Subject: Man-portable survey vehicle, request for a design

Hello,

We survey harbours and coastal seabed from small launches. Our workshop builds and maintains its own equipment, and we want an untethered, battery-driven underwater vehicle that images the seabed by itself while the launch does other work. We would build twelve a year for our crews.

It should record side-scan sonar to both sides at 455 and 900 kHz, video of the bottom and the speed of sound, and see obstacles ahead. It must know its position under water, exchange short acoustic messages with the launch, and be found and reached by radio at the surface. Noise from its own drive must not show in the sonar records.

Working depth is 300 m. We survey at 3 knots for 10 hours on one charge, and need 4.5 knots for short spells against the tide. The sea is between 1,010 and 1,030 kg/m³ where we work, and the crew must be able to adjust for that on the launch with the hull shut. If the vehicle stops for any reason, it must come up by itself.

Two people lift it over the side, one at each end, so 80 kg is the limit, and the rack on the launch takes 2.2 m. Either end may take the whole weight for a moment: allow 700 N upward at each lifting point. Hands and lines get near the stern during recovery, so the propeller's rim must be covered.

It lives outdoors in salt water and on deck, from -5 to 40 °C. Our technicians must be able to take out the electronics with hand tools without removing the sensors and antennas from the outside, because realigning them costs us a day at sea.

Please tell us plainly what you can't confirm before a first vehicle has been in the water.

Regards,
Workshop lead, survey operations

# The design

**What 300 m and two people allow**

At 300 m the sea presses with 1,025 × 9.81 × 300 = 3.0 MPa. The vehicle must weigh under 80 kg, and a little less than the water it displaces. So mass and volume are one problem: about 70 kg needs about 70 litres.

I first choose between a flooded fairing around pressure bottles and a hull that is itself the pressure vessel. Inside a Ø230 fairing, a bottle of about Ø200 displaces 31 litres per metre against 42. Over 1.6 m of dry length that loses some 16 litres, to be bought back with foam. The hull becomes the vessel, and only nose, sail and keel pod flood.

Diameter follows from length. At Ø230 the vehicle is 2,000 mm long. The same volume at Ø200 would need 2,000 × (230/200)² = 2.65 m, too long for the rack. At Ø280 the frontal area, and with it much of the drag, grows by 48 %. I stay at Ø230.

The tubes are 6061-T6, 6 mm thick between lands. Hoop stress is 3.0 × 115 / 6 = 58 MPa. Beside the battery vent's hole, where 5.3 mm remain, it rises to about 2.5 × 3.0 × 115 / 5.3 = 163 MPa, below the yield of 240. For the longest thin span, 217 mm in the energy tube, the usual formula for short cylinders gives buckling at about 24 MPa. A 3 mm wall would buckle near 4 MPa, too close once the tube is slightly out of round. Lands of Ø200 stiffen the payload and navigation tubes and give 15 mm of metal for blind threads. The front bulkhead is 20 mm thick over a radius of 86: as a simply supported disc, 1.24 × 3.0 × (86/20)² = 69 MPa before the holes raise it locally; the port at its centre doubles it to about 138. Between its holes the tail cone is nowhere under 6 mm thick and has a smaller radius, so its hoop stress is lower than the tubes'.

**Seams that open**

Depth pushes the seams together. What pulls them apart is gas inside, and the relief valves open at 0.7 bar: 0.07 MPa × 35,970 mm² = 2.5 kN. Outside clamps would hold that, but would stand in the flow. I use Ø214 spigots with two O-rings. Eight M5 screws close the nose and tail seams, at 315 N each. Each seam of the energy section is locked by a 3 mm nylon cord in a groove, sheared over about 2,035 mm² at 1.2 MPa, which pulls out in one piece.

Power and data cross the energy section through blind-mate connectors. A clasp on top of each of these seams reaches 20 mm over the joint and clocks it before the O-rings enter their bore, with 11 mm still to close. Its screws also bond the tubes electrically, so that the zinc anodes protect them all.

**Ten hours**

I count 96 W for sensors, computers, radios and fans, or 107 W through converters at 90 %. At 3 knots I estimate 0.9 N m at 650 rpm, 61 W at the shaft and about 76 W from the battery. With contactor, fins and tail electronics I plan for 210 W. Six modules of 28 cells, 14 in series and 12 in parallel, hold 168 × 3.6 V × 3.5 Ah = 2.1 kWh: ten hours, with nothing spare.

The modules ride on four Ø10 bars. Disc springs press them together with about 500 N a bar, so the nylon holders stay tight as they creep. A frame amid the modules bears on a rib of the tube and roughly halves the bars' span.

**A quiet stern**

A small motor with a gearbox would fit more easily, but tooth noise would travel through the hull to the arrays. A frameless 85 × 28 motor drives the shaft directly. It is rated at 2.6 N m; I estimate 2.1 N m at 1,080 rpm for 5 knots, above the 4.5 asked. The stator is bonded into a housing whose outside lies in the sea, which cools it.

At depth the sea pushes the Ø12 shaft inward with 3.0 × 113 = 340 N, and propeller thrust adds to that. A pair of 7201 angular-contact bearings takes both and passes them to a clip in the housing. Two lip seals with oil between them keep the water out. A ring of 125 mm inner radius surrounds the blade tips at 120.

**Fins**

Four fins in an X keep their tips about 151 mm below the axis when straight, above the keel pod's sole at 184. In an upright cross the lowest tip would be at 207 and touch first. At 4.5 knots a fin of about 0.0115 m² gives ½ × 1,025 × 2.3² × 0.0115 = 31 N at a lift coefficient of 1. The shaft passes near the quarter chord, so torque stays small: if the pressure centre moves 15 mm aft in a stall, it is 0.5 N m, plus seal friction. The servo gives 1.7 N m, and the 30:20 gears bring 2.4 N m to the fin after losses. Plastic bushes in the cone take the side load, and none of it reaches the servo.

**Sensors stay, electronics leave**

Arrays, modem and Doppler head sit on the payload tube; antennas and camera sit on the navigation tube. Their leads run along the tube wall and end in one plug at each chassis, within reach of the open mouth. The payload chassis leaves forwards with the bulkhead. The navigation tube slides off its chassis with sail and pod in place. The centres of Doppler head and inertial unit lie 11 mm apart along the hull, so the offset between their readings is short. But the unit leaves with the chassis, and is held to the head only through tray, rails, frame and bulkhead.

**Making twelve**

Twelve a year pays for no moulds. Hull parts are turned from thick tube or bar and then milled. Sail, pod, nose, fins and propeller are sintered from PA12, which allows hollow, curved shapes and nearly floats. Frames and trays are laser-cut sheet, and rails and bars are sawn. The array carriers are milled from acetal, fixed at their middle screws and free to grow at the ends.

Assembly runs from the inside out: battery, payload chassis and tail are built on the bench, each tube closes over its own chassis, and the middle seams shut last. A vacuum then proves the seals before the nose, fins and propeller go on.

**Floating level**

I estimate 70.9 kg against 69.8 litres, so 0.65 kg of reserve at 1,025 kg/m³, with the centre of mass 8.5 mm below that of buoyancy. Two 1.24 kg brass weights slide ±25 mm to level each vehicle once. Steel plates of about 68 g, stacked in the flooded nose and pod, set it for the day's water. At 1,010 the buoyancy falls by 1.05 kg; taking out all 15 plates returns 0.9 kg and leaves about 0.5 kg. But ten of them sit some 0.79 m ahead of the centre of buoyancy and five 0.44 m behind it: 0.06 × (10 × 0.79 - 5 × 0.44) = 0.34 kg·m, against 70.9 × 0.0085 = 0.60 kg·m that rights the vehicle. It then lies about 30° nose up at rest. Kept level, it can shed only about eight plates, which leaves some 0.1 kg.

**Check against the request**

- Length, 2.2 m: met, 2,000 mm, or 2,135 mm with two more battery modules.
- Mass, 80 kg: to be weighed; 70.9 kg estimated, or about 76.5 kg with those modules and eight more trim plates. A drop weight and its flotation must stay within the 3.5 kg left.
- 300 m: met in calculation for tubes and bulkhead; seals and complete hull to be tested under pressure.
- 10 hours at 3 knots: to be tested with new cells, missed with cold or aged ones. On paper new, warm cells just reach it, with no margin; cold or ageing will shorten it. Two more modules must go in, adding 135 mm and about 5 kg: at 80 % capacity, 8 × 0.35 kWh × 0.8 / 210 W = 10.7 hours. That covers cold or ageing, but not both in full: ten hours take 2.1 of the 2.8 kWh, so the draw at 3 knots and the capacity in the coldest water must be measured, and the cells replaced before they give less. The modules make a fourth string, whose manager and leads past the contactor have to be worked out, and so has the tube's longer thin span or a second rib.
- 4.5 knots: to be tested; the motor has torque in hand.
- Drive noise in the records: to be tested.
- Water of 1,010 to 1,030 kg/m³, hull shut: missed at 1,010, where the vehicle can have a good reserve or lie level, but not both; met by estimate from about 1,015. The first tank trim must settle it, because 0.65 kg is a small difference between two large numbers. Fresh water would need added flotation. The two added battery modules displace 5.6 litres for about 5 kg, and the 0.7 kg gained must carry eight more plates and part of the drop weight. That makes 13 plates in the nose and ten in the pod; half the added length goes to each lever, so six from the nose balance the pod's ten (6 × 0.86 against 10 × 0.51). Taking out these 16 leaves 0.65 - 15 × 0.0754 + 16 × 0.06 = 0.48 kg at 1,010. At 1,030 the pod is full and the reserve is 1.0 kg; whether the fins hold that down at 3 knots is to be tested.
- Rising when stopped: missed with a leak and no drive, otherwise to be tested. By estimate a dry hull rises with 0.65 kg at 1,025, but with only some 0.1 kg at 1,010 when trimmed level. There is no drop weight. Leak probes should trip before 0.3 litres are in, and the vehicle then climbs under power; with more water aboard than its reserve and no drive, it sinks. It needs a weight that drops on a leak or loss of power, but never on deck; its size and flotation have to be worked out, and within the 3.5 kg left it can only outrun a slow leak.
- 700 N at each end: met. Pulled at the front of its grip, the front handle loads each forward M6 screw with about 580 N; the rear handle's M5 screws see at most 350 N each. Both sizes hold over 8 kN. 700 N is hardly more than the weight, and less than the 750 N or so with two more modules, so for a jerk on one handle I reckon with twice the 80 kg limit, 2 × 80 × 9.81 = 1.6 kN. The screws then see 1.3 kN in front and 0.8 kN at the rear. The rear grip, 10 × 14 mm over 94, bends with at most 1,600 × 94 / 4 = 38 N m, or about 130 MPa with its edges rounded; the front handle's foot takes 1,600 × 42 = 67 N m at under 100 MPa. Both stay well below the yield of 240. With 1.6 kN on each handle the middle seams bend with about 0.5 kN m, which adds 500,000 / (π × 108² × 3) = 4.5 MPa to the cord's 1.2; wet nylon shears above 25. The tail seam's screws see about 0.9 kN each, and shear at over 6. Handles and seams are still to be pull-tested at 1.6 kN.
- Propeller rim covered: met; the blades stay open from astern. So the crew locks the motor off from the launch before hands or lines come near. A radio command ends the computer's heartbeat signal, without which the drive relay opens and the motor driver gives no torque; only a second command brings it back. The relay's contacts are force-guided, and its rest contact feeds the strobe, which therefore flashes only while the drive is off. Without the flash nobody reaches for the stern. The model's circuit notes have the relay, but not yet these contacts or the strobe's feed through them. Whether it shows in full sun is to be tested. The motor has no brake, so the propeller can still turn slowly with way on.
- Electronics out with the sensors in place: met for what sits on the tubes; the nose sensors come out on the bulkhead, still fixed to it. Whether the inertial unit returns to its alignment with the Doppler head is to be tested; if it doesn't, a radial dowel must clock the bulkhead's seam.
- -5 to 40 °C: to be tested, above all the battery. Its cells mustn't be charged below 0 °C: the managers must block that, and the crew warms the vehicle first.
- Life in salt water: not shown. The bulkhead stands bare in the flooded nose and needs a coating, and the life of the two zinc anodes has to be worked out.
- Sonar, video, sound speed, obstacle sensing, positioning, acoustic messages and radio: all aboard; how well they work at sea is to be tested. At 1,010 and level, 0.1 kg can't lift the satellite antenna's 0.27 litres clear of the water, so being found there depends on the new trim.

One trade-off and two open points remain. The vehicle steers only with way on. A side load of 250 N at a fin's tip puts about 280 MPa in its Ø10 titanium shaft, roughly yield, so on deck the vehicle lies in two padded chocks that come with it, 100 mm high under the bare energy tube, with a strap over each: 100 + 115 - 151 leaves the fins 64 mm clear, and the pod has 31. Over the side a knock can still bend the shaft, which needs a stronger alloy such as titanium grade 5. And a servo at full torque against a jammed fin may mark the fin's nylon bore: either the tail board limits its current, or the bore gets a metal sleeve.

The model that follows doesn't have the longer battery, the new trim, the drop weight, the strobe's interlock or the bulkhead's coating yet. I hold its release for these five and the two points on the fins. The chocks are deck gear and aren't drawn in it.

design.py (build123d, millimetres) builds the pieces and their assembly, and ends with product, the parts list, where each made piece names the folder of its shop programs. Its other words: bodies: what moves as one, the first standing still; joins: how the copies of a body hold; joints: a tree, each at 0 in the pose drawn; couples: gears, screws, belts and cables; cables: drawn only; order: each copy with the way it comes from, and how far; show: about six seconds of the product at work; yearly: how many are made in a year; spec: the ratings, loads, sizes and flows of such a product; drives: what moves each axis; balances: it walks, flies, swims or balances; tolerances: datums, sizes and fits that matter, by piece. Part 1 of 4:

FILE: design.py
"""X runs aft, port is -Y. Each section has its origin at its front seam."""
import functools
import math
from collections import namedtuple

from build123d import *


# ---------------------------------------------------------------- ways of placing and drilling
UP, DOWN = (Align.CENTER, Align.CENTER, Align.MIN), (Align.CENTER, Align.CENTER, Align.MAX)
OVER = Rot(0, 180, 0)
COARSE = {3: 0.5, 4: 0.7, 5: 0.8, 6: 1, 8: 1.25, 10: 1.5}
CLEAR = {3: 3.4, 4: 4.5, 5: 5.5, 6: 6.6}
SUNK_HEAD = 2.24  # ISO 10642: head over thread
PIN_HOLE = 2.98  # grips an ISO 2338 pin of 3 m6
Drilling = namedtuple("Drilling", "places d depth sink thread pitch length ream through", defaults=(0, 0, 0, 0, False, False))
Seat = namedtuple("Seat", "places steps lead gland", defaults=(0, None))  # flat-bottomed steps (diameter, depth) under a place; the second may have a 30 degree lead-in
Gland = namedtuple("Gland", "bore cord width depth")  # an O-ring's groove in the floor of a seat; the ring lies against its inner wall
Slot = namedtuple("Slot", "places length width depth")  # round-ended, along the X of each place and down from it


def sin(degrees):
    return math.sin(math.radians(degrees))


def cos(degrees):
    return math.cos(math.radians(degrees))


def tan(degrees):
    return math.tan(math.radians(degrees))


def radial(x, angle, r=0, side=0):
    """A place at station x whose Z points out of the hull; the angle counts from port over the top."""
    return Pos(x, 0, 0) * Rot(90 - angle, 0, 0) * Pos(0, side, r)


def aft(x, y=0, z=0):
    """A place whose Z points aft, with X to starboard and Y up."""
    return Plane((x, y, z), x_dir=(0, 1, 0), z_dir=(1, 0, 0)).location


def ahead(x, y=0, z=0):
    return aft(x, y, z) * OVER


def grid(x, y):
    return [(a, b) for a in (-x, x) for b in (-y, y)]


def circle(r, start):
    return [(r * cos(start + 90 * k), r * sin(start + 90 * k)) for k in range(4)]


def on(place, spots, z=0):
    return [place * Pos(x, y, z) for x, y in spots]


def plain(places, d, depth, sink=0):
    return Drilling(places, d, depth, sink, through=True)


def tapped(places, size, length, pitch=0, through=False):
    pitch = pitch or COARSE[size]
    return Drilling(places, size - pitch, length + (4 if through else 1.75) * pitch, 0, size, pitch, length, through=through)


def reamed(places, d, depth, through=False):
    return Drilling(places, d, depth, ream=True, through=through)


def spigot(seam, way, cord=False):
    """Outside of a hull spigot that points from the seam along way: a pilot for screws or cord, two O-ring grooves and a 15 degree lead-in."""
    line = [(0, PILOT_R), *groove(CORD_X, CORD_GROOVE, PILOT_R, MOUTH_R - CORD_GROOVE / 2) * cord, (MOUTH_L - EDGE, PILOT_R), (MOUTH_L + MOUTH_RAMP - EDGE, SPIGOT_R)]
    for at in SPIGOT_SEALS:
        line += groove(at, SEAL_GROOVE, SPIGOT_R, SOCKET_R - SEAL_GLAND)
    line += [(SPIGOT_L - 2.6, SPIGOT_R), (SPIGOT_L, SPIGOT_R - 0.7)]
    return [(seam + way * x, r) for x, r in line][::way]


def rounds(*steps):
    """A line of (station, radius) from steps of (diameter, from, to)."""
    return [point for d, start, end in steps for point in ((start, d / 2), (end, d / 2))]


def groove(middle, width, r, root):
    return [(middle - width / 2, r), (middle - width / 2, root), (middle + width / 2, root), (middle + width / 2, r)]


def skin_z(y, r=None):
    """Height of the hull's skin at y from its centre plane."""
    return math.sqrt((r or HULL_R) ** 2 - y * y)


def nose_r(x):
    return NOSE_FLAT_R + (HULL_R - NOSE_FLAT_R) * math.sqrt(1 - (1 - min(x / NOSE_CURVE, 1)) ** 2)


def cone_r(x):
    if x <= CONE_BREAK:
        return HULL_R - CONE_ARC + math.sqrt(CONE_ARC**2 - x * x)
    return cone_r(CONE_BREAK) - (x - CONE_BREAK) * tan(CONE_ANGLE)


# ---------------------------------------------------------------- hull
HULL_R, AXIS_Z = 115, 184
NOSE_L, PAYLOAD_L, ENERGY_L, NAV_L = 235, 597, 423, 305
NOSE = Pos(0, 0, AXIS_Z)
PAYLOAD = NOSE * Pos(NOSE_L, 0, 0)
ENERGY = PAYLOAD * Pos(PAYLOAD_L, 0, 0)
NAV = ENERGY * Pos(ENERGY_L, 0, 0)
TAIL = NAV * Pos(NAV_L, 0, 0)
BORE_R, LAND_R, RAMP = 109, 100, 30  # 6 mm wall; lands stiffen it and take the blind holes, and ramps lead the frames onto them
SOCKET_R = 107  # Ø214 H8
SPIGOT_R, SPIGOT_L, SPIGOT_BORE_R = 106.96, 35, 90  # Ø214 f7
MOUTH_R, PILOT_R, MOUTH_L, MOUTH_RAMP = 108, 107.9, 14.5, 3  # the O-rings pass clear of holes and groove in this wider mouth
SPIGOT_SEALS, SEAL_CORD, SEAL_GROOVE, SEAL_GLAND = (21, 28.5), 3.53, 4.8, 2.8  # ISO 3601 piston glands
EDGE = 0.5
SEAM_SCREW_X, SEAM_SCREW_SUNK = 11, 0.2
SEAM_ANGLES = (-60, -5, 30, 60, 120, 150, 185, 240)  # screws close the nose and tail seams
CORD_X, CORD_D, CORD_GROOVE = 6, 3, 3.2  # a nylon cord, fed in through a slot underneath, locks each middle seam
CLASP_L, CLASP_W, CLASP_T, CLASP_PLAY = 40, 12, 3, 0.3  # it clocks a middle seam before the O-rings bite, and bonds it by a screw into each tube
PRY_ANGLES, DRAW_HOLE = (110, 290), 6  # notches to lever a seam open, and holes for the hooks of a draw tool
CLOCK_Z, CLOCK_PIN_L, CLOCK_SEAT = -111.5, 24, 6  # a dowel in a flared hole clocks the tail seam
FRAME_SCREWS = circle(97.5, 45)
PORT_R, BIG_PORT_R = 114.3, 113.3  # spot faces of the M10 and M16 ports
PORT_GLAND, BIG_PORT_GLAND = Gland(13, 1.5, 2.1, 1.15), Gland(20, 2, 2.8, 1.5)  # ISO 3601 face glands for outside pressure: a land parts ring and thread
PLUG_THREAD, PLUG_PITCH = 16, 1.5
SKIN_THREAD, SEAM_THREAD = 9.8, 10.2  # depth of the blind M5 threads in the lands and in the spigots
CLASP_HOLES = [plain([Pos(way * SEAM_SCREW_X, 0, CLASP_T) for way in (-1, 1)], CLEAR[4], CLASP_T + 1, 4 * SUNK_HEAD + 2 * SEAM_SCREW_SUNK)]


def seam_places(x, r):
    return [radial(x, angle, r) for angle in SEAM_ANGLES]


def draw_holes(stations, r=HULL_R, through=False):
    return Drilling([radial(x, angle, r) for x in stations for angle in PRY_ANGLES], DRAW_HOLE, 9 if through else 4, through=through)


def clasp_seats(*seams):
    return Slot([radial(x, 90, HULL_R) for x in seams], CLASP_L, CLASP_W, CLASP_T)


def socket_holes(screwed, corded):
    """Holes of a tube whose ends at these stations are closed by screws and by a cord."""
    way = 1 if screwed < corded else -1
    screws, clasp = screwed + way * SEAM_SCREW_X, corded - way * SEAM_SCREW_X
    return [plain(seam_places(screws, HULL_R), CLEAR[5], 9, 5 * SUNK_HEAD + 2 * SEAM_SCREW_SUNK), draw_holes([screws, clasp], through=True),
            tapped([radial(clasp, 90, HULL_R - CLASP_T)], 4, HULL_R - CLASP_T - MOUTH_R, through=True)]


def socket_slots(screwed, corded):
    across, feed = Rot(0, 0, 90), corded + math.copysign(CORD_X, screwed - corded)
    return [Slot([radial(x, angle, HULL_R) * across for x in (screwed, corded) for angle in PRY_ANGLES], 16, 5, 8),
            Slot([radial(feed, 270, HULL_R) * across], 24, 4, 8), clasp_seats(corded)]


def tube_outside(length):
    return [(0, HULL_R - EDGE), (EDGE, HULL_R), (length - EDGE, HULL_R), (length, HULL_R - EDGE)]


def mouth(cord):
    return [(0, MOUTH_R + EDGE), (2, MOUTH_R), *groove(CORD_X, CORD_GROOVE, MOUTH_R, MOUTH_R + CORD_GROOVE / 2) * cord, (MOUTH_L, MOUTH_R), (MOUTH_L + MOUTH_RAMP, SOCKET_R)]


def tube_inside(screwed, corded, lands):
    """A socket at each end, and lands (from, to) with the thin wall between them; the chassis comes in at the screwed end, and meets ramps."""
    way = 1 if screwed < corded else -1
    line = [(screwed + way * x, r) for x, r in mouth(False)]
    for k, land in enumerate(lands[::way]):
        near, far = land[::way]
        before, run = BORE_R if k else SOCKET_R, way / tan(RAMP)
        line += [(near - run * (before - LAND_R), before), (near, LAND_R), (far, LAND_R), (far + run * (BORE_R - LAND_R), BORE_R) if k < len(lands) - 1 else (far, SOCKET_R)]
    return (line + [(corded - way * x, r) for x, r in mouth(True)[::-1]])[::way]


def port_seats(places, big=False):
    face, spot, gland = (BIG_PORT_R, 35, BIG_PORT_GLAND) if big else (PORT_R, 21, PORT_GLAND)
    return Seat([place * Pos(0, 0, HULL_R - face) for place in places], [(spot, HULL_R - face)], gland=gland)


# ---------------------------------------------------------------- nose, which floods
NOSE_FLAT_R, NOSE_CURVE, NOSE_WALL = 46.5, 220, 3.8
SONAR_D, SONAR_L = 89, 55
SONAR_SCREWS = grid(20, 18)
NOSE_FLOOD, NOSE_FLOOD_D = radial(190, 270, nose_r(190)), 34
NOSE_VENTS = [radial(x, 108, nose_r(x)) for x in (165, 200)]
NOSE_SCREW_ANGLES = (-55, 270, 235, 165)
COLLAR_R, COLLAR_L, BULKHEAD_T = 111, 22, 20
BRACKET_T, BRACKET_BEND, BRACKET_W, BRACKET_LEG_Y, BRACKET_TAB_Y, BRACKET_FOOT_Y = 3, 4, 56, 40, 8, 74
BRACKET_L = NOSE_L - COLLAR_L - SONAR_L
BRACKET_SCREWS = grid(62, 18)
SONAR_PORT, PROBE_PORT, DEPTH_PORT, PINGER_SPOT, ANODE_SPOT = (0, 0), (16, 60), (-16, 60), (48, 56), (-48, 56)
BULKHEAD_FACE = ahead(-COLLAR_L)
NOSE_PORTS = on(BULKHEAD_FACE, [SONAR_PORT, PROBE_PORT, DEPTH_PORT])
# Trim plates of 70 g, stacked in the flooded nose and keel pod, set buoyancy and pitch for the day's water with the hull shut
TRIM_PLATE = [(0, 7, 2), (0, 24, 3), (33, 19.5, 60), (65, 12.5, 3), (65, -12.5, 3), (33, -19.5, 60), (0, -24, 3), (0, -7, 2), (18, -7, 6), (18, 7, 6)]
TRIM_T, TRIM_HOLES, TRIM_STUD_L, TRIM_STUD_SEAT, TRIM_SCREW_L = 4, [(28, 0), (52, 0)], 80, 10, 60
NOSE_PLATES, KEEL_PLATES = 10, 5  # there is room for 15 and 10
NOSE_TRIM = BULKHEAD_FACE * Pos(0, -32, 0) * Rot(0, 0, -90)

# ---------------------------------------------------------------- handles: side outlines (x, z, corner radius)
WEB_T, FOOT_W, FOOT_Z, GRIP_R = 10, 35, 119.5, 3
FOOT_SCREW_Y, FOOT_BLEND, BLEND_RELIEF = 11.5, 4, (8, 10)  # the blend of web and foot is milled away at each screw, over this length and with this cutter
Handle = namedtuple("Handle", "place outline window screws size")
FRONT_HANDLE = Handle(
    Pos(0, 0, FOOT_Z),
    [(-103, 100, 0), (-103, FOOT_Z, 1), (-98, FOOT_Z, 6), (-63, 180, 18), (54, 180, 4), (54, 124, 2), (30, 124, 6), (30, 100, 0)],
    [(-71, 134, 8), (43, 134, 14), (43, 164, 14), (-53, 164, 10)],
    grid(SEAM_SCREW_X, FOOT_SCREW_Y), 6)
GUARD_PLATE = Handle(
    Pos(0, 0, FOOT_Z),
    [(164, 100, 0), (164, 124, 6), (127, 124, 2), (127, 172, 4), (228, 172, 6), (279, FOOT_Z, 6), (298, FOOT_Z, 1), (298, 100, 0)],
    None, [(x, y) for x in (218, 288) for y in (-FOOT_SCREW_Y, FOOT_SCREW_Y)], 5)

# ---------------------------------------------------------------- payload section
PAYLOAD_LANDS = [(58, 128), (215, 293), (408, 434), (541, PAYLOAD_L - 38)]
MODEM, DOPPLER = radial(92, 90), radial(255, 270)
MODEM_D, MODEM_TOP, MODEM_FLANGE_D, MODEM_FLANGE_TOP, MODEM_COLLAR_D = 64, 188, 110, 122, 124
DOPPLER_D, DOPPLER_FACE, DOPPLER_HOUSING_D = 108, 141, 120
HEAD_SEAT_R, HEAD_BACK_R, HEAD_SHOULDER_D, STEM_D, STEM_END_R, STEM_SEAL_R = 112, 116, 48, 32, 101, 106
HEAD_SCREWS, HEAD_SCREW_PAD_R = grid(32.5, 32.5), 108.5
VENT = radial(116, 43, BIG_PORT_R)
ARRAYS = [radial(0, angle) for angle in (-30, 210)]
ARRAY_FROM, ARRAY_TO, ARRAY_W, ARRAY_BACK, ARRAY_FACE, ARRAY_SCREW_SEAT = 57, 585, 46, 120.5, 134.5, 126
ARRAY_SCREWS = [(x, y) for x in (70, 290, 548) for y in (-16.5, 16.5)]
ARRAY_PORT_X, ARRAY_PORT_D, ARRAY_STEM_D, ARRAY_PLAY_D = 110, 24, 20, 8  # like the heads, each array has a sealed stem through the hull
CARRIER_FROM, CARRIER_TO, CARRIER_W, CARRIER_KNEE, CARRIER_TOP, CARRIER_FLANK, CARRIER_CORNER = 2, 595, 68, 115, 128, 30, 12
CARRIER_RAMP_X = 44
ARRAY_PORTS = [place * Pos(ARRAY_PORT_X, 0, 0) for place in ARRAYS]
PAYLOAD_OUTSIDE, PAYLOAD_INSIDE = tube_outside(PAYLOAD_L), tube_inside(0, PAYLOAD_L, PAYLOAD_LANDS)
PAYLOAD_SLOTS = socket_slots(0, PAYLOAD_L)
PAYLOAD_SEATS = [
    Seat([head * Pos(0, 0, HULL_R) for head in (MODEM, DOPPLER)], [(HEAD_SHOULDER_D + 2, HULL_R - HEAD_SEAT_R), (STEM_D, 18)], 0.6),
    Seat([place for head in (MODEM, DOPPLER) for place in on(head, HEAD_SCREWS, HULL_R)], [(11, HULL_R - HEAD_SCREW_PAD_R)]),
    port_seats([VENT], big=True),
    Seat([port * Pos(0, 0, HULL_R) for port in ARRAY_PORTS], [(ARRAY_PORT_D, 1), (ARRAY_STEM_D, 17)], 0.6),
]
PAYLOAD_HOLES = [
    *socket_holes(0, PAYLOAD_L),
    plain(on(Pos(), FRONT_HANDLE.screws[2:], HULL_R), CLEAR[6], 10),
    tapped(on(Pos(), GUARD_PLATE.screws, skin_z(FOOT_SCREW_Y)), 5, 8.4),
    tapped([place for head in (MODEM, DOPPLER) for place in on(head, HEAD_SCREWS, HEAD_SCREW_PAD_R)], 5, 7.8),
    tapped([place for array in ARRAYS for place in on(array, ARRAY_SCREWS, skin_z(ARRAY_SCREWS[0][1]))], 5, 9.1),
    tapped([VENT], PLUG_THREAD, 14, PLUG_PITCH, through=True),
]
BULKHEAD_OUTSIDE = [(-COLLAR_L, COLLAR_R - 1), (1 - COLLAR_L, COLLAR_R), (0, COLLAR_R), *spigot(0, 1)]
BULKHEAD_INSIDE = [(-COLLAR_L, 0), (BULKHEAD_T - COLLAR_L, 0), (BULKHEAD_T - COLLAR_L, 86), (18, 86), (22, SPIGOT_BORE_R), (SPIGOT_L, SPIGOT_BORE_R)]
BULKHEAD_SEATS = [Seat(NOSE_PORTS, [], gland=PORT_GLAND)]
BULKHEAD_HOLES = [
    tapped(seam_places(SEAM_SCREW_X, PILOT_R), 5, SEAM_THREAD),
    tapped([radial(-SEAM_SCREW_X, angle, COLLAR_R) for angle in NOSE_SCREW_ANGLES], 4, 9.5),
    tapped(on(Pos(), FRONT_HANDLE.screws[:2], skin_z(FOOT_SCREW_Y, COLLAR_R)), 6, 17.5),
    tapped(on(Pos(), FRONT_HANDLE.screws[2:], skin_z(FOOT_SCREW_Y, PILOT_R)), 6, 14.2),
    tapped(on(BULKHEAD_FACE, BRACKET_SCREWS + [PINGER_SPOT, ANODE_SPOT]), 5, 8.4),
    tapped(on(NOSE_TRIM, TRIM_HOLES), 6, TRIM_STUD_SEAT + 0.6),
    tapped(NOSE_PORTS, 10, BULKHEAD_T, through=True),
    tapped(on(aft(SPIGOT_L), FRAME_SCREWS), 4, 9.2),
]

# ---------------------------------------------------------------- energy section: 14 in series, 12 in parallel
ENERGY_OUTSIDE = [*spigot(0, -1, cord=True), *tube_outside(ENERGY_L), *spigot(ENERGY_L, 1, cord=True)]
ENERGY_END = [(-SPIGOT_L, SPIGOT_BORE_R + 1), (1 - SPIGOT_L, SPIGOT_BORE_R), (-2, SPIGOT_BORE_R), ((BORE_R - SPIGOT_BORE_R) / tan(RAMP) - 2, BORE_R)]
BATTERY_VENT, VENT_PITCH = radial(275, 90, PORT_R), 1
ENERGY_SEATS, ENERGY_SLOTS = [port_seats([BATTERY_VENT])], [clasp_seats(0, ENERGY_L)]
ENERGY_HOLES = [
    Drilling([radial(x, 90, PILOT_R) for x in (-SEAM_SCREW_X, ENERGY_L + SEAM_SCREW_X)], 5.5, 4),  # room for the tips of the bonding screws
    tapped([radial(x, 90, HULL_R - CLASP_T) for x in (SEAM_SCREW_X, ENERGY_L - SEAM_SCREW_X)], 4, 8.3),
    draw_holes([SEAM_SCREW_X, ENERGY_L - SEAM_SCREW_X]),
    tapped([BATTERY_VENT], 10, 6, VENT_PITCH, through=True),
    tapped(on(aft(ENERGY_L + SPIGOT_L), FRAME_SCREWS), 4, 9.2),
]
CELL_D, CELL_L, CELL_PITCH, CELL_LOW = 18.4, 65, 19.8, -66  # IEC 18650
COLUMN_PITCH = CELL_PITCH * cos(30)
CELLS = [((column - 3) * COLUMN_PITCH, CELL_LOW + (row + (column + 1) % 2 / 2) * CELL_PITCH, column % 2) for column in range(7) for row in range(4)]
STRIP_T, INSULATOR_T, HOLDER_T, HOLDER_R, HOLDER_W, HOLDER_TOP, HOLDER_PILOT_Y = 0.2, 1.5, 9, 88, 150, 22, 24
HOLDER_FLAT = -83  # the leak-sensing cable passes the spigot under it
TAB_TOP, TAP_Z, TAP_HOLE = 32, 16.5, 2.5  # the terminal tabs, and the holes by which sense wires reach the link strips
LINK_STRIP = [(-7, -63, 2), (24, -73, 2), (24, 0, 2), (4, 7, 2), (4, 20, 2), (-7, 20, 2)]
END_STRIP = [(-7, -63, 2), (7, -63, 2), (7, TAB_TOP, 2), (-7, TAB_TOP, 2)]
WELD_SLIT = (10, 1)  # over each cell, along the strip's current: it sends the welder's current through the can
STRIP_Y = [column * COLUMN_PITCH for column in (-3, -1, 1, 3)]
STRIP_SEAT = STRIP_T + 0.3  # the strips lie under the holders' faces, so that the springs clamp the holders and not the cells
MODULE_L = CELL_L + 2 * STRIP_SEAT
MODULE_PITCH = MODULE_L + INSULATOR_T
MIDDLE_T, AFT_MODULES, FRAME_R = 6, 3, SPIGOT_BORE_R - 0.4  # a frame amid the modules bears on a rib of the tube; the pack is lowered in with the tube upright
MODULE_X = [ENERGY_L + SPIGOT_L - (k + 1) * MODULE_PITCH - (MIDDLE_T - INSULATOR_T) * (k >= AFT_MODULES) for k in range(6)]
MIDDLE_X = MODULE_X[AFT_MODULES] + MODULE_L
MIDDLE_RIM, MIDDLE_SILL, MIDDLE_NOTCH = 9, 26, (14, 14)  # the leads pass over its sill, the leak-sensing cable through its notch
RIB_W, RIB_LEAD = 10, 1.5
RIB_FROM = MIDDLE_X + (MIDDLE_T - RIB_W) / 2
RIB = [(RIB_FROM, BORE_R), (RIB_FROM, SPIGOT_BORE_R + RIB_LEAD), (RIB_FROM + RIB_LEAD, SPIGOT_BORE_R)]
ENERGY_INSIDE = ENERGY_END + RIB + [(2 * RIB_FROM + RIB_W - x, r) for x, r in RIB[::-1]] + [(ENERGY_L - x, r) for x, r in ENERGY_END[::-1]]
FRAME_T, FLANGE_R = 4, 103
BAR_D, BAR_L, BAR_HOLE, BAR_POST_D = 10, 482, 10.4, 14  # four bars carry the modules, and set the distance between the section's sockets
BAR_HOLES = [tapped([OVER, Pos(0, 0, BAR_L)], 6, 14)]
RAIL, RAIL_Y, RAIL_Z, ROD_Z = 12, 68, -46, (-35, 14)
RAILS = [(-RAIL_Y, RAIL_Z), (RAIL_Y, RAIL_Z)]
RODS = [(y, z) for z in ROD_Z for y in (-RAIL_Y, RAIL_Y)]
BAR_X = ENERGY_L + SPIGOT_L - BAR_L
# On each bar a spacer tube and six disc springs in series press the modules aft with 500 N, through cold and creep; they lie flat 1.8 further on
DISC_D, DISC_BORE, DISC_T, DISC_FREE, DISC_H, DISCS = 20, 10.2, 0.8, 1.35, 1.1, 6  # DIN 2093 B 20; its height when free, and as fitted
BAR_WASHER = (20, 10.5, 2)  # ISO 7089 M10
DISC_X = MODULE_X[-1] - INSULATOR_T - BAR_WASHER[2] - DISCS * DISC_H
SPACER_D, SPACER_WALL, SPACER_L = 15, 2, round(DISC_X - BAR_WASHER[2] - BAR_X, 1)

# ---------------------------------------------------------------- navigation section with sail and keel pod
NAV_OUTSIDE, NAV_INSIDE = tube_outside(NAV_L), tube_inside(NAV_L, 0, [(56, 211)])
NAV_SLOTS = socket_slots(NAV_L, 0)
Drop = namedtuple("Drop", "z centre r end end_r")  # a streamlined section: round nose, round tail
SAIL_FOOT, SAIL_DECK = Drop(100, 80, 42, 341, 5), Drop(197, 102, 38, 341, 5)
SAIL_SLOPE = [(285, SAIL_DECK.z), (SAIL_DECK.end, 170)]
POD_ROOT, POD_SOLE = Drop(100, 79, 33, 243, 7), Drop(AXIS_Z, 86, 30, 236, 6)
SHELL_WALL, DECK_T, POD_FLOOR, SHELL_SCREW_SEAT = 3, 6, 10, 122.5
SAIL_SEAM, SAIL_GAP = 144, 0.4  # the sail's nose is a piece of its own, tied on by a strap behind each flank
STRAP, STRAP_Y, STRAP_Z, STRAP_SCREWS, STRAP_SEAT = (32, 68, 4), 30, 153, grid(9, 27), 36
STRAP_HOLES = [tapped(on(Pos(), STRAP_SCREWS, STRAP[2]), 4, STRAP[2], through=True)]
FLANKS = [radial(SAIL_SEAM, angle, side=way * STRAP_Z) for angle, way in ((0, 1), (180, -1))]
FLANK_HOLE = (225, 0, 122)
GPS_D, GPS_H, GPS_EDGE = 90, 42, 6
STROBE_X, STROBE_D, STROBE_H = 188, 22, 36
WLAN_X, WLAN_D, WLAN_H = 223, 15, 60
UHF_X, UHF_D, UHF_H = 262, 11, 138
SAIL_SCREWS = [(x, y) for x in (160, 206) for y in (-16, 16)]  # clear of the masts, which go on first
SAIL_VENTS = [(160, 0), (242, 0)]  # they let the air out as it dives
POD_SCREWS = [(122, -18), (122, 18), (205, 0)]
SAIL, POD = radial(0, 90), radial(0, 270)
CAMERA_X, CAMERA_D, CAMERA_L = 92, 42, 50
CAMERA_EARS = [(-26, 0), (26, 0)]
KEEL_TRIM_X, CAMERA_PORT_X = 131, 142
KEEL_TRIM = Pos(KEEL_TRIM_X, 0, POD_SOLE.z - POD_FLOOR) * Rot(180, 0, 0)
KEEL_TRIM_SCREWS = [place * OVER for place in on(KEEL_TRIM, TRIM_HOLES, SEAM_SCREW_SUNK - POD_FLOOR)]
NAV_PORTS = [radial(x, 90, PORT_R) for x in (76, 104, 132, 184)] + [radial(CAMERA_PORT_X, 270, PORT_R)]  # one for each mast, and the camera's
SWITCH_PORT, TEST_PORT, CHARGE_PORT = (radial(179, angle, BIG_PORT_R) for angle in (43, 137, -2))
NAV_SEATS = [port_seats(NAV_PORTS), port_seats([SWITCH_PORT, TEST_PORT, CHARGE_PORT], big=True)]
NAV_HOLES = [
    *socket_holes(NAV_L, 0),
    tapped([shell * Pos(x, y, skin_z(y)) for shell, spots in ((SAIL, SAIL_SCREWS), (POD, POD_SCREWS)) for x, y in spots], 5, SKIN_THREAD),
    tapped(NAV_PORTS, 10, 15, through=True),
    tapped([SWITCH_PORT, TEST_PORT, CHARGE_PORT], PLUG_THREAD, 14, PLUG_PITCH, through=True),
    Drilling([aft(NAV_L, 0, CLOCK_Z)], 3.2, CLOCK_PIN_L - CLOCK_SEAT + 1, 5.2),
]
MAST_SPOTS, MAST_HOLE = [(x, 0) for x in (SAIL_DECK.centre, STROBE_X, WLAN_X, UHF_X)], 10.5  # M10 studs with nuts under the deck
PLUG_RELIEF = 3  # the thread ends in it, so that the head seats
PLUG_OUTSIDE = [(-12, 7), (-11, PLUG_THREAD / 2), (-PLUG_RELIEF, PLUG_THREAD / 2), (-PLUG_RELIEF, 7), (0, 7),
                (0, 16.5), (3, 16.5), (4, 15.5), (4, 9), (7.5, 9)]
PLUG_HEX, REED_D, REED_L = 14, 6, 10

# ---------------------------------------------------------------- trays and what stands on them
TRAY_T, TRAY_W = 4, 2 * RAIL_Y + RAIL
TRAY_Z = RAIL_Z + RAIL / 2
PAYLOAD_RAIL_L, NAV_RAIL_L = 506, 203
PAYLOAD_DECK = Pos(SPIGOT_L + FRAME_T, 0, TRAY_Z)  # each tray's origin: underside, at the front end of its rails
NAV_DECK = Pos(NAV_L - SPIGOT_L - FRAME_T - NAV_RAIL_L, 0, TRAY_Z)
PAYLOAD_RAIL_SCREWS, NAV_RAIL_SCREWS = (28, 178, 328, 478), (28, 175)
BOARD_T, POST_H, STACK_H = 1.6, 8, 15.24
CARD, CARD_HOLES = (90.17, 95.89), [(-40.005, -42.865), (40.005, -42.865), (-36.195, 42.865), (37.465, 42.865)]  # PC/104
RADIOS = [(-16, 14, 30, 26, 6), (20, 14, 30, 26, 6), (22, -16, 40, 20, 5)]  # GNSS, WLAN and UHF modules of the radio card
POWER_BOARD, POWER_HOLES = (90, 110), grid(40, 50)
TAIL_BOARD, TAIL_HOLES = (70, 70), grid(30, 30)
PROBE_BOARD, PROBE_HOLES, PROBE_PLUG, PROBE_SPACER = (20, 36), [(-6, 14), (6, 14)], (0, 5), 3
PROBE_Z, TAIL_PROBE_Z = (PROBE_BOARD[1] / 2 + 1.5 - r for r in (SOCKET_R, SPIGOT_BORE_R))  # each reaches to 1.5 over the bilge
POWER_PLUGS = {"in": (-36, 30), "backup": (-36, 4), "computers": (-36, -26), "fins": (36, -28), "tail": (14, -47), "outside": (36, 4), "switch": (-12, -47), "leak": (-12, 47), "bilge": (12, 47)}
TAIL_PLUGS = {"supply": (-8, 29), "bus": (11, 29), "leak": (-12, -28), "driver": (12, -28), "servo 1": (27, 12), "servo 2": (27, -12), "servo 3": (-27, -12), "servo 4": (-27, 12)}
SKID_R, SKID_W, SKID_L, SKID_ANGLES = LAND_R - 0.4, 16, 30, (20, 160, 240, 300)  # between its skids an end frame is cut back, and slides past the wall's leads and their bends
END_FRAME_HALF = [(28, -48, 6), (28, -64, 4), (46, -74, 0), (74, -56, 4), (74, 30, 0), (48, 68, 4), (35, 68, 3), (35, 48, 6)]
AIR_WINDOW_X, AIR_WINDOW = -52, (28, 72)
# The leads of the units in a tube's wall lie in clips along it, and end in one plug on the end frame, which a hand reaches in the tube's open mouth
LOOM_SPOT, LOOM_EARS = (54, 2), [(0, -30.55), (0, 30.55)]  # D-sub, shell size 5
LOOM_FLANGE, LOOM_BODY, LOOM_SHELL, LOOM_BACK, LOOM_POST, HOOD, HOOD_TOP = (15.4, 66.9, 1), (11, 52), (11.4, 53), 8, 6, (16, 54), 17
LOOM_RUN = 13  # how far from the frame the leads enter the hood
LANE_R, CLIP_W, CLIP_GAP = 95.5, 16, (8, 7)
MODEM_LANE, ARRAY_LANES, DOPPLER_LANE = 125, (-20, 200), 260  # the angles at which the leads lie
MAST_LANE, SWITCH_LANE, CHARGE_LANE, CAMERA_LANE = 58, 40, -2, 280
PAYLOAD_CLIP_X, NAV_CLIP_X = [sum(land) / 2 for land in PAYLOAD_LANDS[1:3]], 90
FAN_W, FAN_T, FAN_BORE, FAN_Z, FAN_HOLES = 60, 15, 58, -8, grid(25, 25)  # it blows through the cards, and the air returns along the hull
Unit = namedtuple("Unit", "x length width height")  # a cased unit on a foot plate, at x along its tray
INERTIAL, DOPPLER_UNIT, PAYLOAD_CONVERTER = Unit(205, 146, 100, 70), Unit(345, 80, 96, 50), Unit(344, 60, 64, 22)
DRIVER, NAV_CONVERTER, BACKUP = Unit(162, 64, 76, 26), Unit(92, 60, 64, 22), Unit(33, 42, 64, 26)
UNIT_FOOT = 2.5
INERTIAL_DOWELS = [(INERTIAL.x + x, INERTIAL.width / 2 + 4.5) for x in (-40, 40)]
MODEM_CARD_X, SONAR_CARD_X, COMPUTER_X, POWER_X = 62, 450, 52, 152
WEIGHT, WEIGHT_SCREWS, WEIGHT_TRAVEL = (75, 40, 50), [(-15, 0), (15, 0)], 50
WEIGHT_SPOTS = [(82, way * 20.5) for way in (-1, 1)]  # they slide in slots, by which the builder sets each vehicle level
NUT_BAR, WEIGHT_SCREW_L = (44, 12, 5), 50  # their screws are driven from below, into a bar that slides on top of the tray
WEIGHT_GRIP = WEIGHT_SCREW_L - TRAY_T - NUT_BAR[2]
WEIGHT_SEAT = Seat([place * OVER for place in on(Pos(), WEIGHT_SCREWS, -WEIGHT[2])], [(11, WEIGHT[2] - WEIGHT_GRIP)])
WEIGHT_HOLES = [plain(on(Pos(), WEIGHT_SCREWS), CLEAR[5], WEIGHT_GRIP + 1)]
NUT_BAR_HOLES = [tapped(on(Pos(), WEIGHT_SCREWS, NUT_BAR[2]), 5, NUT_BAR[2], through=True)]


def shifted(spots, x, y=0):
    return [(x + a, y + b) for a, b in spots]


def feet(unit):
    return shifted(grid(unit.length / 2 - 6, unit.width / 2 + 4.5), unit.x)


def rail_holes(length, screws):
    return [tapped([ahead(0), aft(length)], 6, 14), tapped([Pos(x, 0, RAIL / 2) for x in screws], 4, RAIL, through=True)]


TRAY_TOP = Pos(0, 0, TRAY_T)
PAYLOAD_TRAY_HOLES = [
    tapped(on(TRAY_TOP, feet(DOPPLER_UNIT) + feet(PAYLOAD_CONVERTER) + feet(INERTIAL) + shifted(CARD_HOLES, MODEM_CARD_X) + shifted(CARD_HOLES, SONAR_CARD_X)), 3, TRAY_T, through=True),
    reamed(on(TRAY_TOP, INERTIAL_DOWELS), PIN_HOLE, TRAY_T + 2, through=True),
]
NAV_TRAY_HOLES = [tapped(on(TRAY_TOP, feet(DRIVER) + feet(NAV_CONVERTER) + feet(BACKUP) + shifted(CARD_HOLES, COMPUTER_X) + shifted(POWER_HOLES, POWER_X)), 3, TRAY_T, through=True)]
MATE_Z, MATE_BODY, MATE_BACK, MATE_FLANGE, MATE_DEPTH = 60, (64, 14), 10, 3, 14  # blind-mate connectors join the sections as the seams close
MATE_EARS = [(-41, 0), (41, 0)]
MATE_HOLES = [tapped(on(Pos(0, MATE_Z, FRAME_T), MATE_EARS), 3, FRAME_T, through=True)]
END_FRAME_HOLES = MATE_HOLES + [tapped(on(Pos(0, 0, FRAME_T), shifted(FAN_HOLES, 0, FAN_Z) + shifted(LOOM_EARS, *LOOM_SPOT)), 3, FRAME_T, through=True)]
FLANGE_HOLES = MATE_HOLES + [tapped(on(Pos(0, PROBE_Z, FRAME_T), PROBE_HOLES), 3, FRAME_T, through=True)]

# ---------------------------------------------------------------- tail cone and fin drives
CONE_ARC, CONE_ANGLE = 620, 15
CONE_BREAK = CONE_ARC * sin(CONE_ANGLE)
CONE_L, HOUSING_END, HUB_END = 280, 368, 401
FIN_X, FIN_ANGLES, FIN_RANGE, FIN_STOP = 130, (45, 315, 225, 135), 25, 30
FIN_SET = (-15, 0, 0, 0)
FIN_CHORD, FIN_LEAD, FIN_SWEEP, FIN_T, FIN_TIP_R = 105, 31, 7, 15, 207
FIN_ROOT = [(x, cone_r(FIN_X + x) + 2) for x in (-40, 0, 30, 90)]
FIN_SEAT_R, FIN_BORE_D, FIN_BORE_FLOOR, BAND_R = 95.5, 14, 80, 78
FIN_SHAFT_D, FIN_SHAFT_PLAY, FIN_SHAFT_FROM, FIN_SHAFT_TO, FIN_FLAT, FIN_SCREW_R = 10, 0.05, 58, 140, 4, 130
FIN_COLLAR_D, FIN_COLLAR_FROM, FIN_COLLAR_TO, FIN_FLAT_FROM = 26, 97, 100, 112
FIN_SEAL_CORD, FIN_GLAND, BACKUP_RING_T, BUSH_HEAD, BUSH_STEM_D = 2.5, 3.4, 1, 2, 12
BUSH_PRESS, BUSH_BORE_R = 0.06, 5.05  # a bush's bore closes by its interference, and then leaves 0.09 round the shaft
OUTER_BUSH_FROM = FIN_BORE_FLOOR + BUSH_HEAD + 2 * FIN_GLAND + BACKUP_RING_T
MODULE, GEAR_TEETH, PINION_TEETH, BACKLASH, TEETH_FROM, TEETH_TO = 1, 30, 20, 0.1, 66, 74
SADDLE_D, END_FLOAT = 22, 0.3  # a saddle between gear and cone takes a pull on the fin
STOP_PIN_X, STOP_PIN_D, STOP_PIN_L, STOP_PIN_SEAT, STOP_NOTCH_W = 11.5, 4, 12, 8, 10  # the ends of a notch in the collar meet the pin
STOP_SWEEP = FIN_STOP - 2 * math.degrees(math.asin((STOP_NOTCH_W - STOP_PIN_D) / 4 / STOP_PIN_X))
GEAR_HEX, GEAR_NECK_R, PINION_FROM, SERVO_HEX = 7, 4.1, 62, 6
GEAR_SCREW_R, GEAR_FLAT, GEAR_HUB_R = 62, 8, 10  # a screw through both walls of the hub and the shaft's hexagon keeps the shaft in the hull, and draws the flats together
SERVO_X = FIN_X - MODULE * (GEAR_TEETH + PINION_TEETH) / 2
SERVO_CASE, SERVO_OFFSET, SERVO_TAB, SERVO_TOP = (41, 20.5, 38), -10, 3, 60
SERVO_WINDOW = (SERVO_CASE[0] + 0.08, SERVO_CASE[1] + 0.4)  # its ends are the register that sets the gears' centre distance
SERVO_SCREWS = shifted(grid(24, 5), SERVO_OFFSET)
CORE_W, CORE_WALL, CORE_CORNER, CORE_X, CORE_L = 100, 6, 8, 63, 63
CORE_SCREWS = circle(math.hypot(CORE_W / 2 - CORE_WALL / 2, 26), 45 + math.degrees(math.atan2(26, CORE_W / 2 - CORE_WALL / 2)))
SERVO_PLATE_SCREWS, CABLE_HOLES, CABLE_HOLE_D = circle(84, 45), [(-68, 0), (68, 0), (0, 68)], 26
DRAIN_W, DRAIN_TOP = 30, -69  # a notch in the servo plate lets the bilge of the cone run forward to its leak probe
CONE_FLANGE_X, MOTOR_X, CONE_FLANGE_R, HOUSING_SOCKET_R = 254, 262, 42, 55
HOUSING_SCREWS = circle(48, 0)
FIN_PLACES = [radial(FIN_X, angle) for angle in FIN_ANGLES]
TAIL_ANODE, TAIL_ANODE_T, ANODE_D, CONE_DRAW_X = radial(FIN_X, 180, 93), 8, 30, 52  # sunk in the starboard side
REAR_SEAT_X, REAR_SEAT_TILT = 116, 11
REAR_HANDLE = Handle(
    Pos(REAR_SEAT_X, 0, cone_r(REAR_SEAT_X)) * Rot(0, REAR_SEAT_TILT, 0) * Pos(0, 0, 4.5),
    [(38, 80, 0), (38, 171, 8), (175, 171, 22), (175, 99, 6), (196, 93, 1), (196, 70, 0)],
    [(56, 128, 8), (150, 124, 10), (150, 157, 10), (56, 157, 8)],
    [(x, y) for x in (-63, 35) for y in (-FOOT_SCREW_Y, FOOT_SCREW_Y)], 5)
CONE_OUTSIDE = [*spigot(0, -1), (0, HULL_R), (CONE_BREAK, cone_r(CONE_BREAK), CONE_ARC), (CONE_L, cone_r(CONE_L))]
CONE_INSIDE = [(-SPIGOT_L, SPIGOT_BORE_R + 1), (1 - SPIGOT_L, SPIGOT_BORE_R), *groove(27, 30, SPIGOT_BORE_R, 106), (CORE_X, SPIGOT_BORE_R), (CORE_X, BAND_R),
               *groove(92, 34, BAND_R, 96), (196, BAND_R), (CONE_FLANGE_X, 62.5), (CONE_FLANGE_X, CONE_FLANGE_R), (MOTOR_X, CONE_FLANGE_R),
               (MOTOR_X, HOUSING_SOCKET_R), (CONE_L - 2, HOUSING_SOCKET_R), (CONE_L, HOUSING_SOCKET_R + 0.5)]
CONE_SEATS = [Seat([place * Pos(0, 0, FIN_SEAT_R + 9) for place in FIN_PLACES], [(28, 9), (FIN_BORE_D, FIN_SEAT_R + 9 - FIN_BORE_FLOOR), (BUSH_STEM_D, FIN_SEAT_R + 10 - BAND_R)], 0.3),
              Seat([TAIL_ANODE * Pos(0, 0, 12)], [(ANODE_D + 1, 12)])]
CONE_HOLES = [
    tapped(seam_places(-SEAM_SCREW_X, PILOT_R), 5, SEAM_THREAD),
    tapped(on(ahead(-SPIGOT_L), FRAME_SCREWS), 4, 9.2),
    tapped(on(ahead(CORE_X), SERVO_PLATE_SCREWS), 4, 12, through=True),
    plain(on(aft(MOTOR_X), HOUSING_SCREWS), CLEAR[4], 9),
    reamed([place * Pos(STOP_PIN_X, 0, FIN_SEAT_R) for place in FIN_PLACES], STOP_PIN_D - 0.02, STOP_PIN_SEAT + 1),
    tapped(on(REAR_HANDLE.place, REAR_HANDLE.screws, -5), 5, 12.3),
    reamed([ahead(0, 0, CLOCK_Z)], PIN_HOLE, CLOCK_SEAT + 1),
    draw_holes([CONE_DRAW_X], cone_r(CONE_DRAW_X)),
    tapped([TAIL_ANODE], 5, 7.6),
]
FIN_SHAFT_R = (FIN_SHAFT_D - FIN_SHAFT_PLAY) / 2
FIN_SHAFT_OUTSIDE = [(FIN_SHAFT_FROM, GEAR_NECK_R - 0.8), (FIN_SHAFT_FROM + 0.8, GEAR_NECK_R), (TEETH_TO + EDGE, GEAR_NECK_R), (BAND_R - EDGE, FIN_SHAFT_R),  # a cone leads it through the O-rings
                     (FIN_COLLAR_FROM, FIN_SHAFT_R), (FIN_COLLAR_FROM, FIN_COLLAR_D / 2), (FIN_COLLAR_TO, FIN_COLLAR_D / 2),
                     (FIN_COLLAR_TO, FIN_SHAFT_R), (FIN_SHAFT_TO - 1, FIN_SHAFT_R), (FIN_SHAFT_TO, FIN_SHAFT_R - 1)]
FIN_SCREW = Pos(0, 0, FIN_SCREW_R) * Rot(-90, 0, 0)
GEAR_SCREW = Pos(0, 0, GEAR_SCREW_R) * Rot(0, -90, 0)
FIN_SHAFT_HOLES = [tapped([FIN_SCREW * Pos(0, 0, FIN_FLAT)], 4, 9.2, through=True), tapped([GEAR_SCREW * Pos(0, 0, GEAR_HEX / 2)], 3, GEAR_HEX, through=True)]
BUSH_R, BUSH_STEM_R = ((d + BUSH_PRESS) / 2 for d in (FIN_BORE_D, BUSH_STEM_D))
OUTER_BUSH_OUTSIDE = [(OUTER_BUSH_FROM, BUSH_R - 0.3), (OUTER_BUSH_FROM + 0.6, BUSH_R), (FIN_SEAT_R, BUSH_R), (FIN_SEAT_R, 8.5), (FIN_COLLAR_FROM, 8.5)]
OUTER_BUSH_INSIDE = [(OUTER_BUSH_FROM, BUSH_BORE_R), (FIN_COLLAR_FROM - 0.6, BUSH_BORE_R), (FIN_COLLAR_FROM, BUSH_BORE_R + 0.6)]
INNER_BUSH_OUTSIDE = [(TEETH_TO + 1, BUSH_STEM_R - 0.2), (TEETH_TO + 1.7, BUSH_STEM_R), (FIN_BORE_FLOOR, BUSH_STEM_R), (FIN_BORE_FLOOR, BUSH_R - 0.2),
                      (FIN_BORE_FLOOR + 0.3, BUSH_R), (FIN_BORE_FLOOR + BUSH_HEAD, BUSH_R)]
INNER_BUSH_INSIDE = [(TEETH_TO + 1, BUSH_BORE_R), (FIN_BORE_FLOOR + BUSH_HEAD - 0.3, BUSH_BORE_R), (FIN_BORE_FLOOR + BUSH_HEAD, BUSH_BORE_R + 0.3)]
GEAR_OUTSIDE = [(FIN_SHAFT_FROM, GEAR_HUB_R - EDGE), (FIN_SHAFT_FROM + EDGE, GEAR_HUB_R), (TEETH_FROM, GEAR_HUB_R), *rounds((MODULE * (GEAR_TEETH + 2), TEETH_FROM, TEETH_TO))]
GEAR_HOLES = [plain([GEAR_SCREW * Pos(0, 0, GEAR_FLAT)], 3.2, GEAR_FLAT + GEAR_HUB_R + 1)]
PINION_OUTSIDE = [(PINION_FROM, 6), (TEETH_FROM, 6), (TEETH_FROM, MODULE * (PINION_TEETH / 2 + 1)), (TEETH_TO, MODULE * (PINION_TEETH / 2 + 1))]
CORE_FACES = [radial(SERVO_X - CORE_X, angle - 45, CORE_W / 2) for angle in FIN_ANGLES]  # the carrier is drawn square, and fitted turned by 45 degrees
CORE_HOLES = [
    tapped([place for face in CORE_FACES for place in on(face, SERVO_SCREWS)], 3, CORE_WALL, through=True),
    tapped([Rot(45, 0, 0) * place for place in on(ahead(0), CORE_SCREWS)], 3, 7),
]
SERVO_PLATE_HOLES = [tapped(on(Pos(0, 0, FRAME_T), shifted(PROBE_HOLES, 0, TAIL_PROBE_Z) + TAIL_HOLES), 3, FRAME_T, through=True)]

# ---------------------------------------------------------------- propeller drive
# The frameless motor's stator is bonded into the shaft housing, whose outside lies in the sea
STATOR_D, STATOR_BORE, STATOR_X, STACK_L, WINDING_D, WINDING_L, ROTOR_D, ROTOR_BORE, GLUE_GAP = 85, 55, 272, 28, (58, 79), 6, 54, 40, 0.06
STACK_END, POCKET_END = STATOR_X + STACK_L, STATOR_X + STACK_L + WINDING_L + 2

SHAFT_X, SHAFT_R, SHAFT_END, COLLAR_D = 263, 6, 440, 16
KEY_W, KEY_L, KEY_X, KEY_SEAT, KEYWAY_TOP = 4, 20, 290, 2.5, 7.8  # DIN 6885 A
BEARING_SEAT_R, SEAL_LAND_R = SHAFT_R + 0.005, SHAFT_R - 0.015  # the radial bearing slips over the seals' land, and is tight on its seat
THRUST_R, THRUST_W, THRUST_X = 16, 10, 312  # a matched pair of 7201, 12 x 32 x 10, between a shoulder and a clip
BEARING_R, BEARING_W, RADIAL_X, BEARING_FLOAT = 14, 8, 364, 3  # 6001, 12 x 28 x 8; its outer ring floats
COLLAR_X, THROAT_X, THROAT_R = THRUST_X + 2 * THRUST_W, RADIAL_X + BEARING_W + BEARING_FLOAT, SHAFT_R + 0.25  # the throat backs the seal's lip
CLIP_T, CLIP_GROOVE, CLIP_R = 1.2, 1.3, 16.85  # DIN 472, 32
LIP_SEAL_R, LIP_SEAL_W, LIP_SEAL_X, BOSS_R = 11, 7, (379, 392), 16.5  # 12 x 22 x 7
SEAL_SPACER_L = LIP_SEAL_X[1] - LIP_SEAL_X[0] - LIP_SEAL_W
OIL_PORTS = [radial(LIP_SEAL_X[1] - SEAL_SPACER_L / 2, angle, BOSS_R - 0.1) for angle in (90, 270)]  # to fill the room between the seals, and let its air out
HOUSING_SEALS, HOUSING_CORD = (267.5, 273.5), 2.5
GUARD_SCREWS, GUARD_SCREW_SEAT = circle(23.5, 45), 380
PROP_X, PROP_L, PROP_HUB_R, PROP_NUT_X, DRIVE_PIN_X = 403, 30, 28, 425, 406
PROP_PITCH, BLADES = 140, 3  # left-handed: with the seals, 3 knots at 650 rpm and 0.9 N m, 5 knots at 1080 rpm and 2.1 N m
BLADE = [(20, 26, 13), (45, 43, 9), (70, 58, 6.5), (88, 62, 5), (104, 55, 3.8), (114, 39, 2.8), (120, 16, 2.2)]  # radius, chord, thickness
RING_R, RING_T, RING_X, RING_W = 128, 3, 382, 40
STRUT_T, STRUT_FROM, STRUT_TO = 5, 372, 400
HOUSING_R, HOUSING_GROOVE_R = HOUSING_SOCKET_R - 0.03, HOUSING_SOCKET_R - 2
HOUSING_OUTSIDE = [(MOTOR_X, HOUSING_R - 0.5), (MOTOR_X + 2, HOUSING_R), *(point for x in HOUSING_SEALS for point in groove(x, 3.3, HOUSING_R, HOUSING_GROOVE_R)),
                   (CONE_L + 0.1, HOUSING_R), (CONE_L + 0.1, cone_r(CONE_L + 0.1)), (HOUSING_END, cone_r(HOUSING_END)), (HOUSING_END, BOSS_R - 0.1), (HUB_END - 1, BOSS_R - 0.1), (HUB_END, BOSS_R - 1.1)]
HOUSING_INSIDE = [(MOTOR_X, STATOR_D / 2 + EDGE), (MOTOR_X + 1, STATOR_D / 2), (STACK_END, STATOR_D / 2), *rounds((WINDING_D[1] + 3, STACK_END, POCKET_END)),
                  (POCKET_END, THRUST_R + EDGE), (POCKET_END + EDGE, THRUST_R), *groove(THRUST_X - CLIP_GROOVE / 2, CLIP_GROOVE, THRUST_R, CLIP_R), (COLLAR_X, THRUST_R),
                  (COLLAR_X, BEARING_R + 0.3), (COLLAR_X + EDGE, BEARING_R), (THROAT_X, BEARING_R), *rounds((2 * THROAT_R, THROAT_X, LIP_SEAL_X[0])),
                  (LIP_SEAL_X[0], LIP_SEAL_R), (HUB_END - 1.5, LIP_SEAL_R), (HUB_END, LIP_SEAL_R + EDGE)]
HOUSING_HOLES = [
    tapped(on(ahead(MOTOR_X), HOUSING_SCREWS), 4, 9.2),
    tapped(on(aft(HOUSING_END), GUARD_SCREWS), 4, 9.2),
    tapped(OIL_PORTS, 4, BOSS_R - LIP_SEAL_R, through=True),
]
SHAFT_OUTSIDE = [(SHAFT_X, SHAFT_R - 0.8), (SHAFT_X + 0.8, SHAFT_R), (STATOR_X, SHAFT_R), (STATOR_X, 5.3), (STATOR_X + 2, 5.3),
                 *rounds((2 * SEAL_LAND_R, STATOR_X + 2, THRUST_X - 1), (2 * SHAFT_R, THRUST_X - EDGE, COLLAR_X), (COLLAR_D, COLLAR_X, RADIAL_X), (2 * BEARING_SEAT_R, RADIAL_X, RADIAL_X + BEARING_W)),
                 (RADIAL_X + BEARING_W + 1, SEAL_LAND_R), (PROP_NUT_X - 1.5, SEAL_LAND_R), (PROP_NUT_X, SEAL_LAND_R - EDGE),  # the nut's washer seats here, not on the drive pin
                 (PROP_NUT_X, 3.1), (PROP_NUT_X + 2.5, 3.1), (PROP_NUT_X + 2.5, 4), (SHAFT_END - 1, 4), (SHAFT_END, 3)]
SHAFT_HOLES = [reamed([radial(DRIVE_PIN_X, 90, SHAFT_R)], PIN_HOLE, 2 * SHAFT_R + 2, through=True)]
KEY_SLOT = Slot([radial(KEY_X, 90, SHAFT_R)], KEY_L, KEY_W, KEY_SEAT)
ROTOR_SEAT_R, ROTOR_HUB_L = (ROTOR_BORE - GLUE_GAP) / 2, THRUST_X - STATOR_X  # the hub is drawn along Z, with its keyway toward +X
ROTOR_HUB_OUTSIDE = [(0, ROTOR_SEAT_R - EDGE), (EDGE, ROTOR_SEAT_R), (STACK_L, ROTOR_SEAT_R), *rounds((ROTOR_BORE + 4, STACK_L, STACK_L + 2), (18, STACK_L + 2, ROTOR_HUB_L))]
ROTOR_HUB_INSIDE = [(0, SHAFT_R), (ROTOR_HUB_L - EDGE, SHAFT_R), (ROTOR_HUB_L, SHAFT_R + EDGE)]
SEAL_SPACER_OUTSIDE = [(0, LIP_SEAL_R - 0.1), *groove(SEAL_SPACER_L / 2, 2, LIP_SEAL_R - 0.1, LIP_SEAL_R - 1), (SEAL_SPACER_L, LIP_SEAL_R - 0.1)]
SEAL_SPACER_INSIDE = rounds((2 * THROAT_R, 0, 1.8), (17, 1.8, SEAL_SPACER_L))  # its wall at z = 0 backs the outer seal
SEAL_SPACER_HOLES = [plain([Pos(0, 0, SEAL_SPACER_L / 2) * Rot(way * 90, 0, 0) * Pos(0, 0, LIP_SEAL_R - 1) for way in (-1, 1)], 1.5, 2.5)]
HUB_OUTSIDE = [(HOUSING_END, cone_r(HOUSING_END)), (HUB_END, cone_r(HUB_END))]
HUB_INSIDE = [(HOUSING_END, BOSS_R + 1), (HOUSING_END + 1, BOSS_R), (HUB_END, BOSS_R)]
HUB_SEATS = [Seat(on(aft(HUB_END), GUARD_SCREWS), [(8, HUB_END - GUARD_SCREW_SEAT)])]
HUB_HOLES = [plain(on(aft(GUARD_SCREW_SEAT), GUARD_SCREWS), CLEAR[4], GUARD_SCREW_SEAT - HOUSING_END + 1)]


# ---------------------------------------------------------------- features that many pieces share
def section(outside, inside=(), axis=Axis.X):
    """Half section between two lines of (station, radius); a third figure is the radius of an arc that ends there."""
    inside = inside or [(outside[0][0], 0), (outside[-1][0], 0)]
    points = [*outside, *inside[::-1], outside[0]]
    with BuildSketch(Plane.XY if axis == Axis.X else Plane.ZX) as sketch:
        with BuildLine():
            for a, b in zip(points, points[1:]):
                if len(b) == 3:
                    RadiusArc(a[:2], b[:2], b[2])
                elif a[:2] != b:
                    Line(a[:2], b)
        make_face()
    return sketch.sketch


def turn(outside, inside=(), axis=Axis.X, mode=Mode.ADD):
    revolve(section(outside, inside, axis), axis, mode=mode)


def outline(corners, plane=Plane.XY):
    """A flat shape from its corners (x, y, radius)."""
    with BuildSketch(plane) as sketch:
        Polygon(*[corner[:2] for corner in corners], align=None)
        for x, y, r in corners:
            if r:
                fillet(sketch.sketch_local.vertices().sort_by_distance((x, y, 0))[0], r)
    return sketch.sketch


@functools.cache
def drill_body(d, depth, sink, thread, length, through):
    """The room of one hole: thread at its major diameter, countersink, and the drill's point."""
    line = [(-depth - 0.3 * d * (not through), 0 if not through else (thread or d) / 2)]
    if not through:
        line += [(-depth, d / 2)] + [(-length, d / 2), (-length, thread / 2)] * bool(thread)
    if sink:
        line += [((d - sink) / 2, d / 2), (0, sink / 2)]
    with BuildPart() as room:
        turn(line + [(1.5, line[-1][1])], axis=Axis.Z)
    return room.part


def drill(drillings):
    for hole in drillings:
        body = drill_body(hole.d, hole.depth, hole.sink, hole.thread, hole.length, hole.through)
        with Locations(*hole.places):
            add(body, mode=Mode.SUBTRACT)


def spot_face(seats):
    for seat in seats:
        for d, depth in seat.steps:
            with Locations(*seat.places):
                Cylinder(d / 2, depth, align=DOWN, mode=Mode.SUBTRACT)
        if seat.lead:
            (_, floor), (d, _) = seat.steps[:2]
            with Locations(*[place * Pos(0, 0, -floor) for place in seat.places]):
                Cone(d / 2 - seat.lead, d / 2 + seat.lead, 2 * seat.lead * math.sqrt(3), align=DOWN, mode=Mode.SUBTRACT)
        if seat.gland:
            floor = max((depth for _, depth in seat.steps), default=0)
            with BuildSketch(*[Plane(place).offset(-floor) for place in seat.places]) as rings:
                Circle(seat.gland.bore / 2 + seat.gland.width)
                Circle(seat.gland.bore / 2, mode=Mode.SUBTRACT)
            extrude(rings.sketch, -seat.gland.depth, mode=Mode.SUBTRACT)


def mill_slots(slots):
    for slot in slots:
        with BuildSketch(*[Plane(place) for place in slot.places]) as sketch:
            SlotOverall(slot.length, slot.width)
        extrude(sketch.sketch, -slot.depth, mode=Mode.SUBTRACT)


def bore(spots, d, z=0, depth=400):
    """Plain holes along Z, from z upward."""
    with Locations(*[(x, y, z) for x, y in spots]):
        Cylinder(d / 2, depth, align=UP, mode=Mode.SUBTRACT)


def saddle():
    """Hollows a piece to sit on the hull."""
    Cylinder(HULL_R, 1400, rotation=(0, 90, 0), mode=Mode.SUBTRACT)
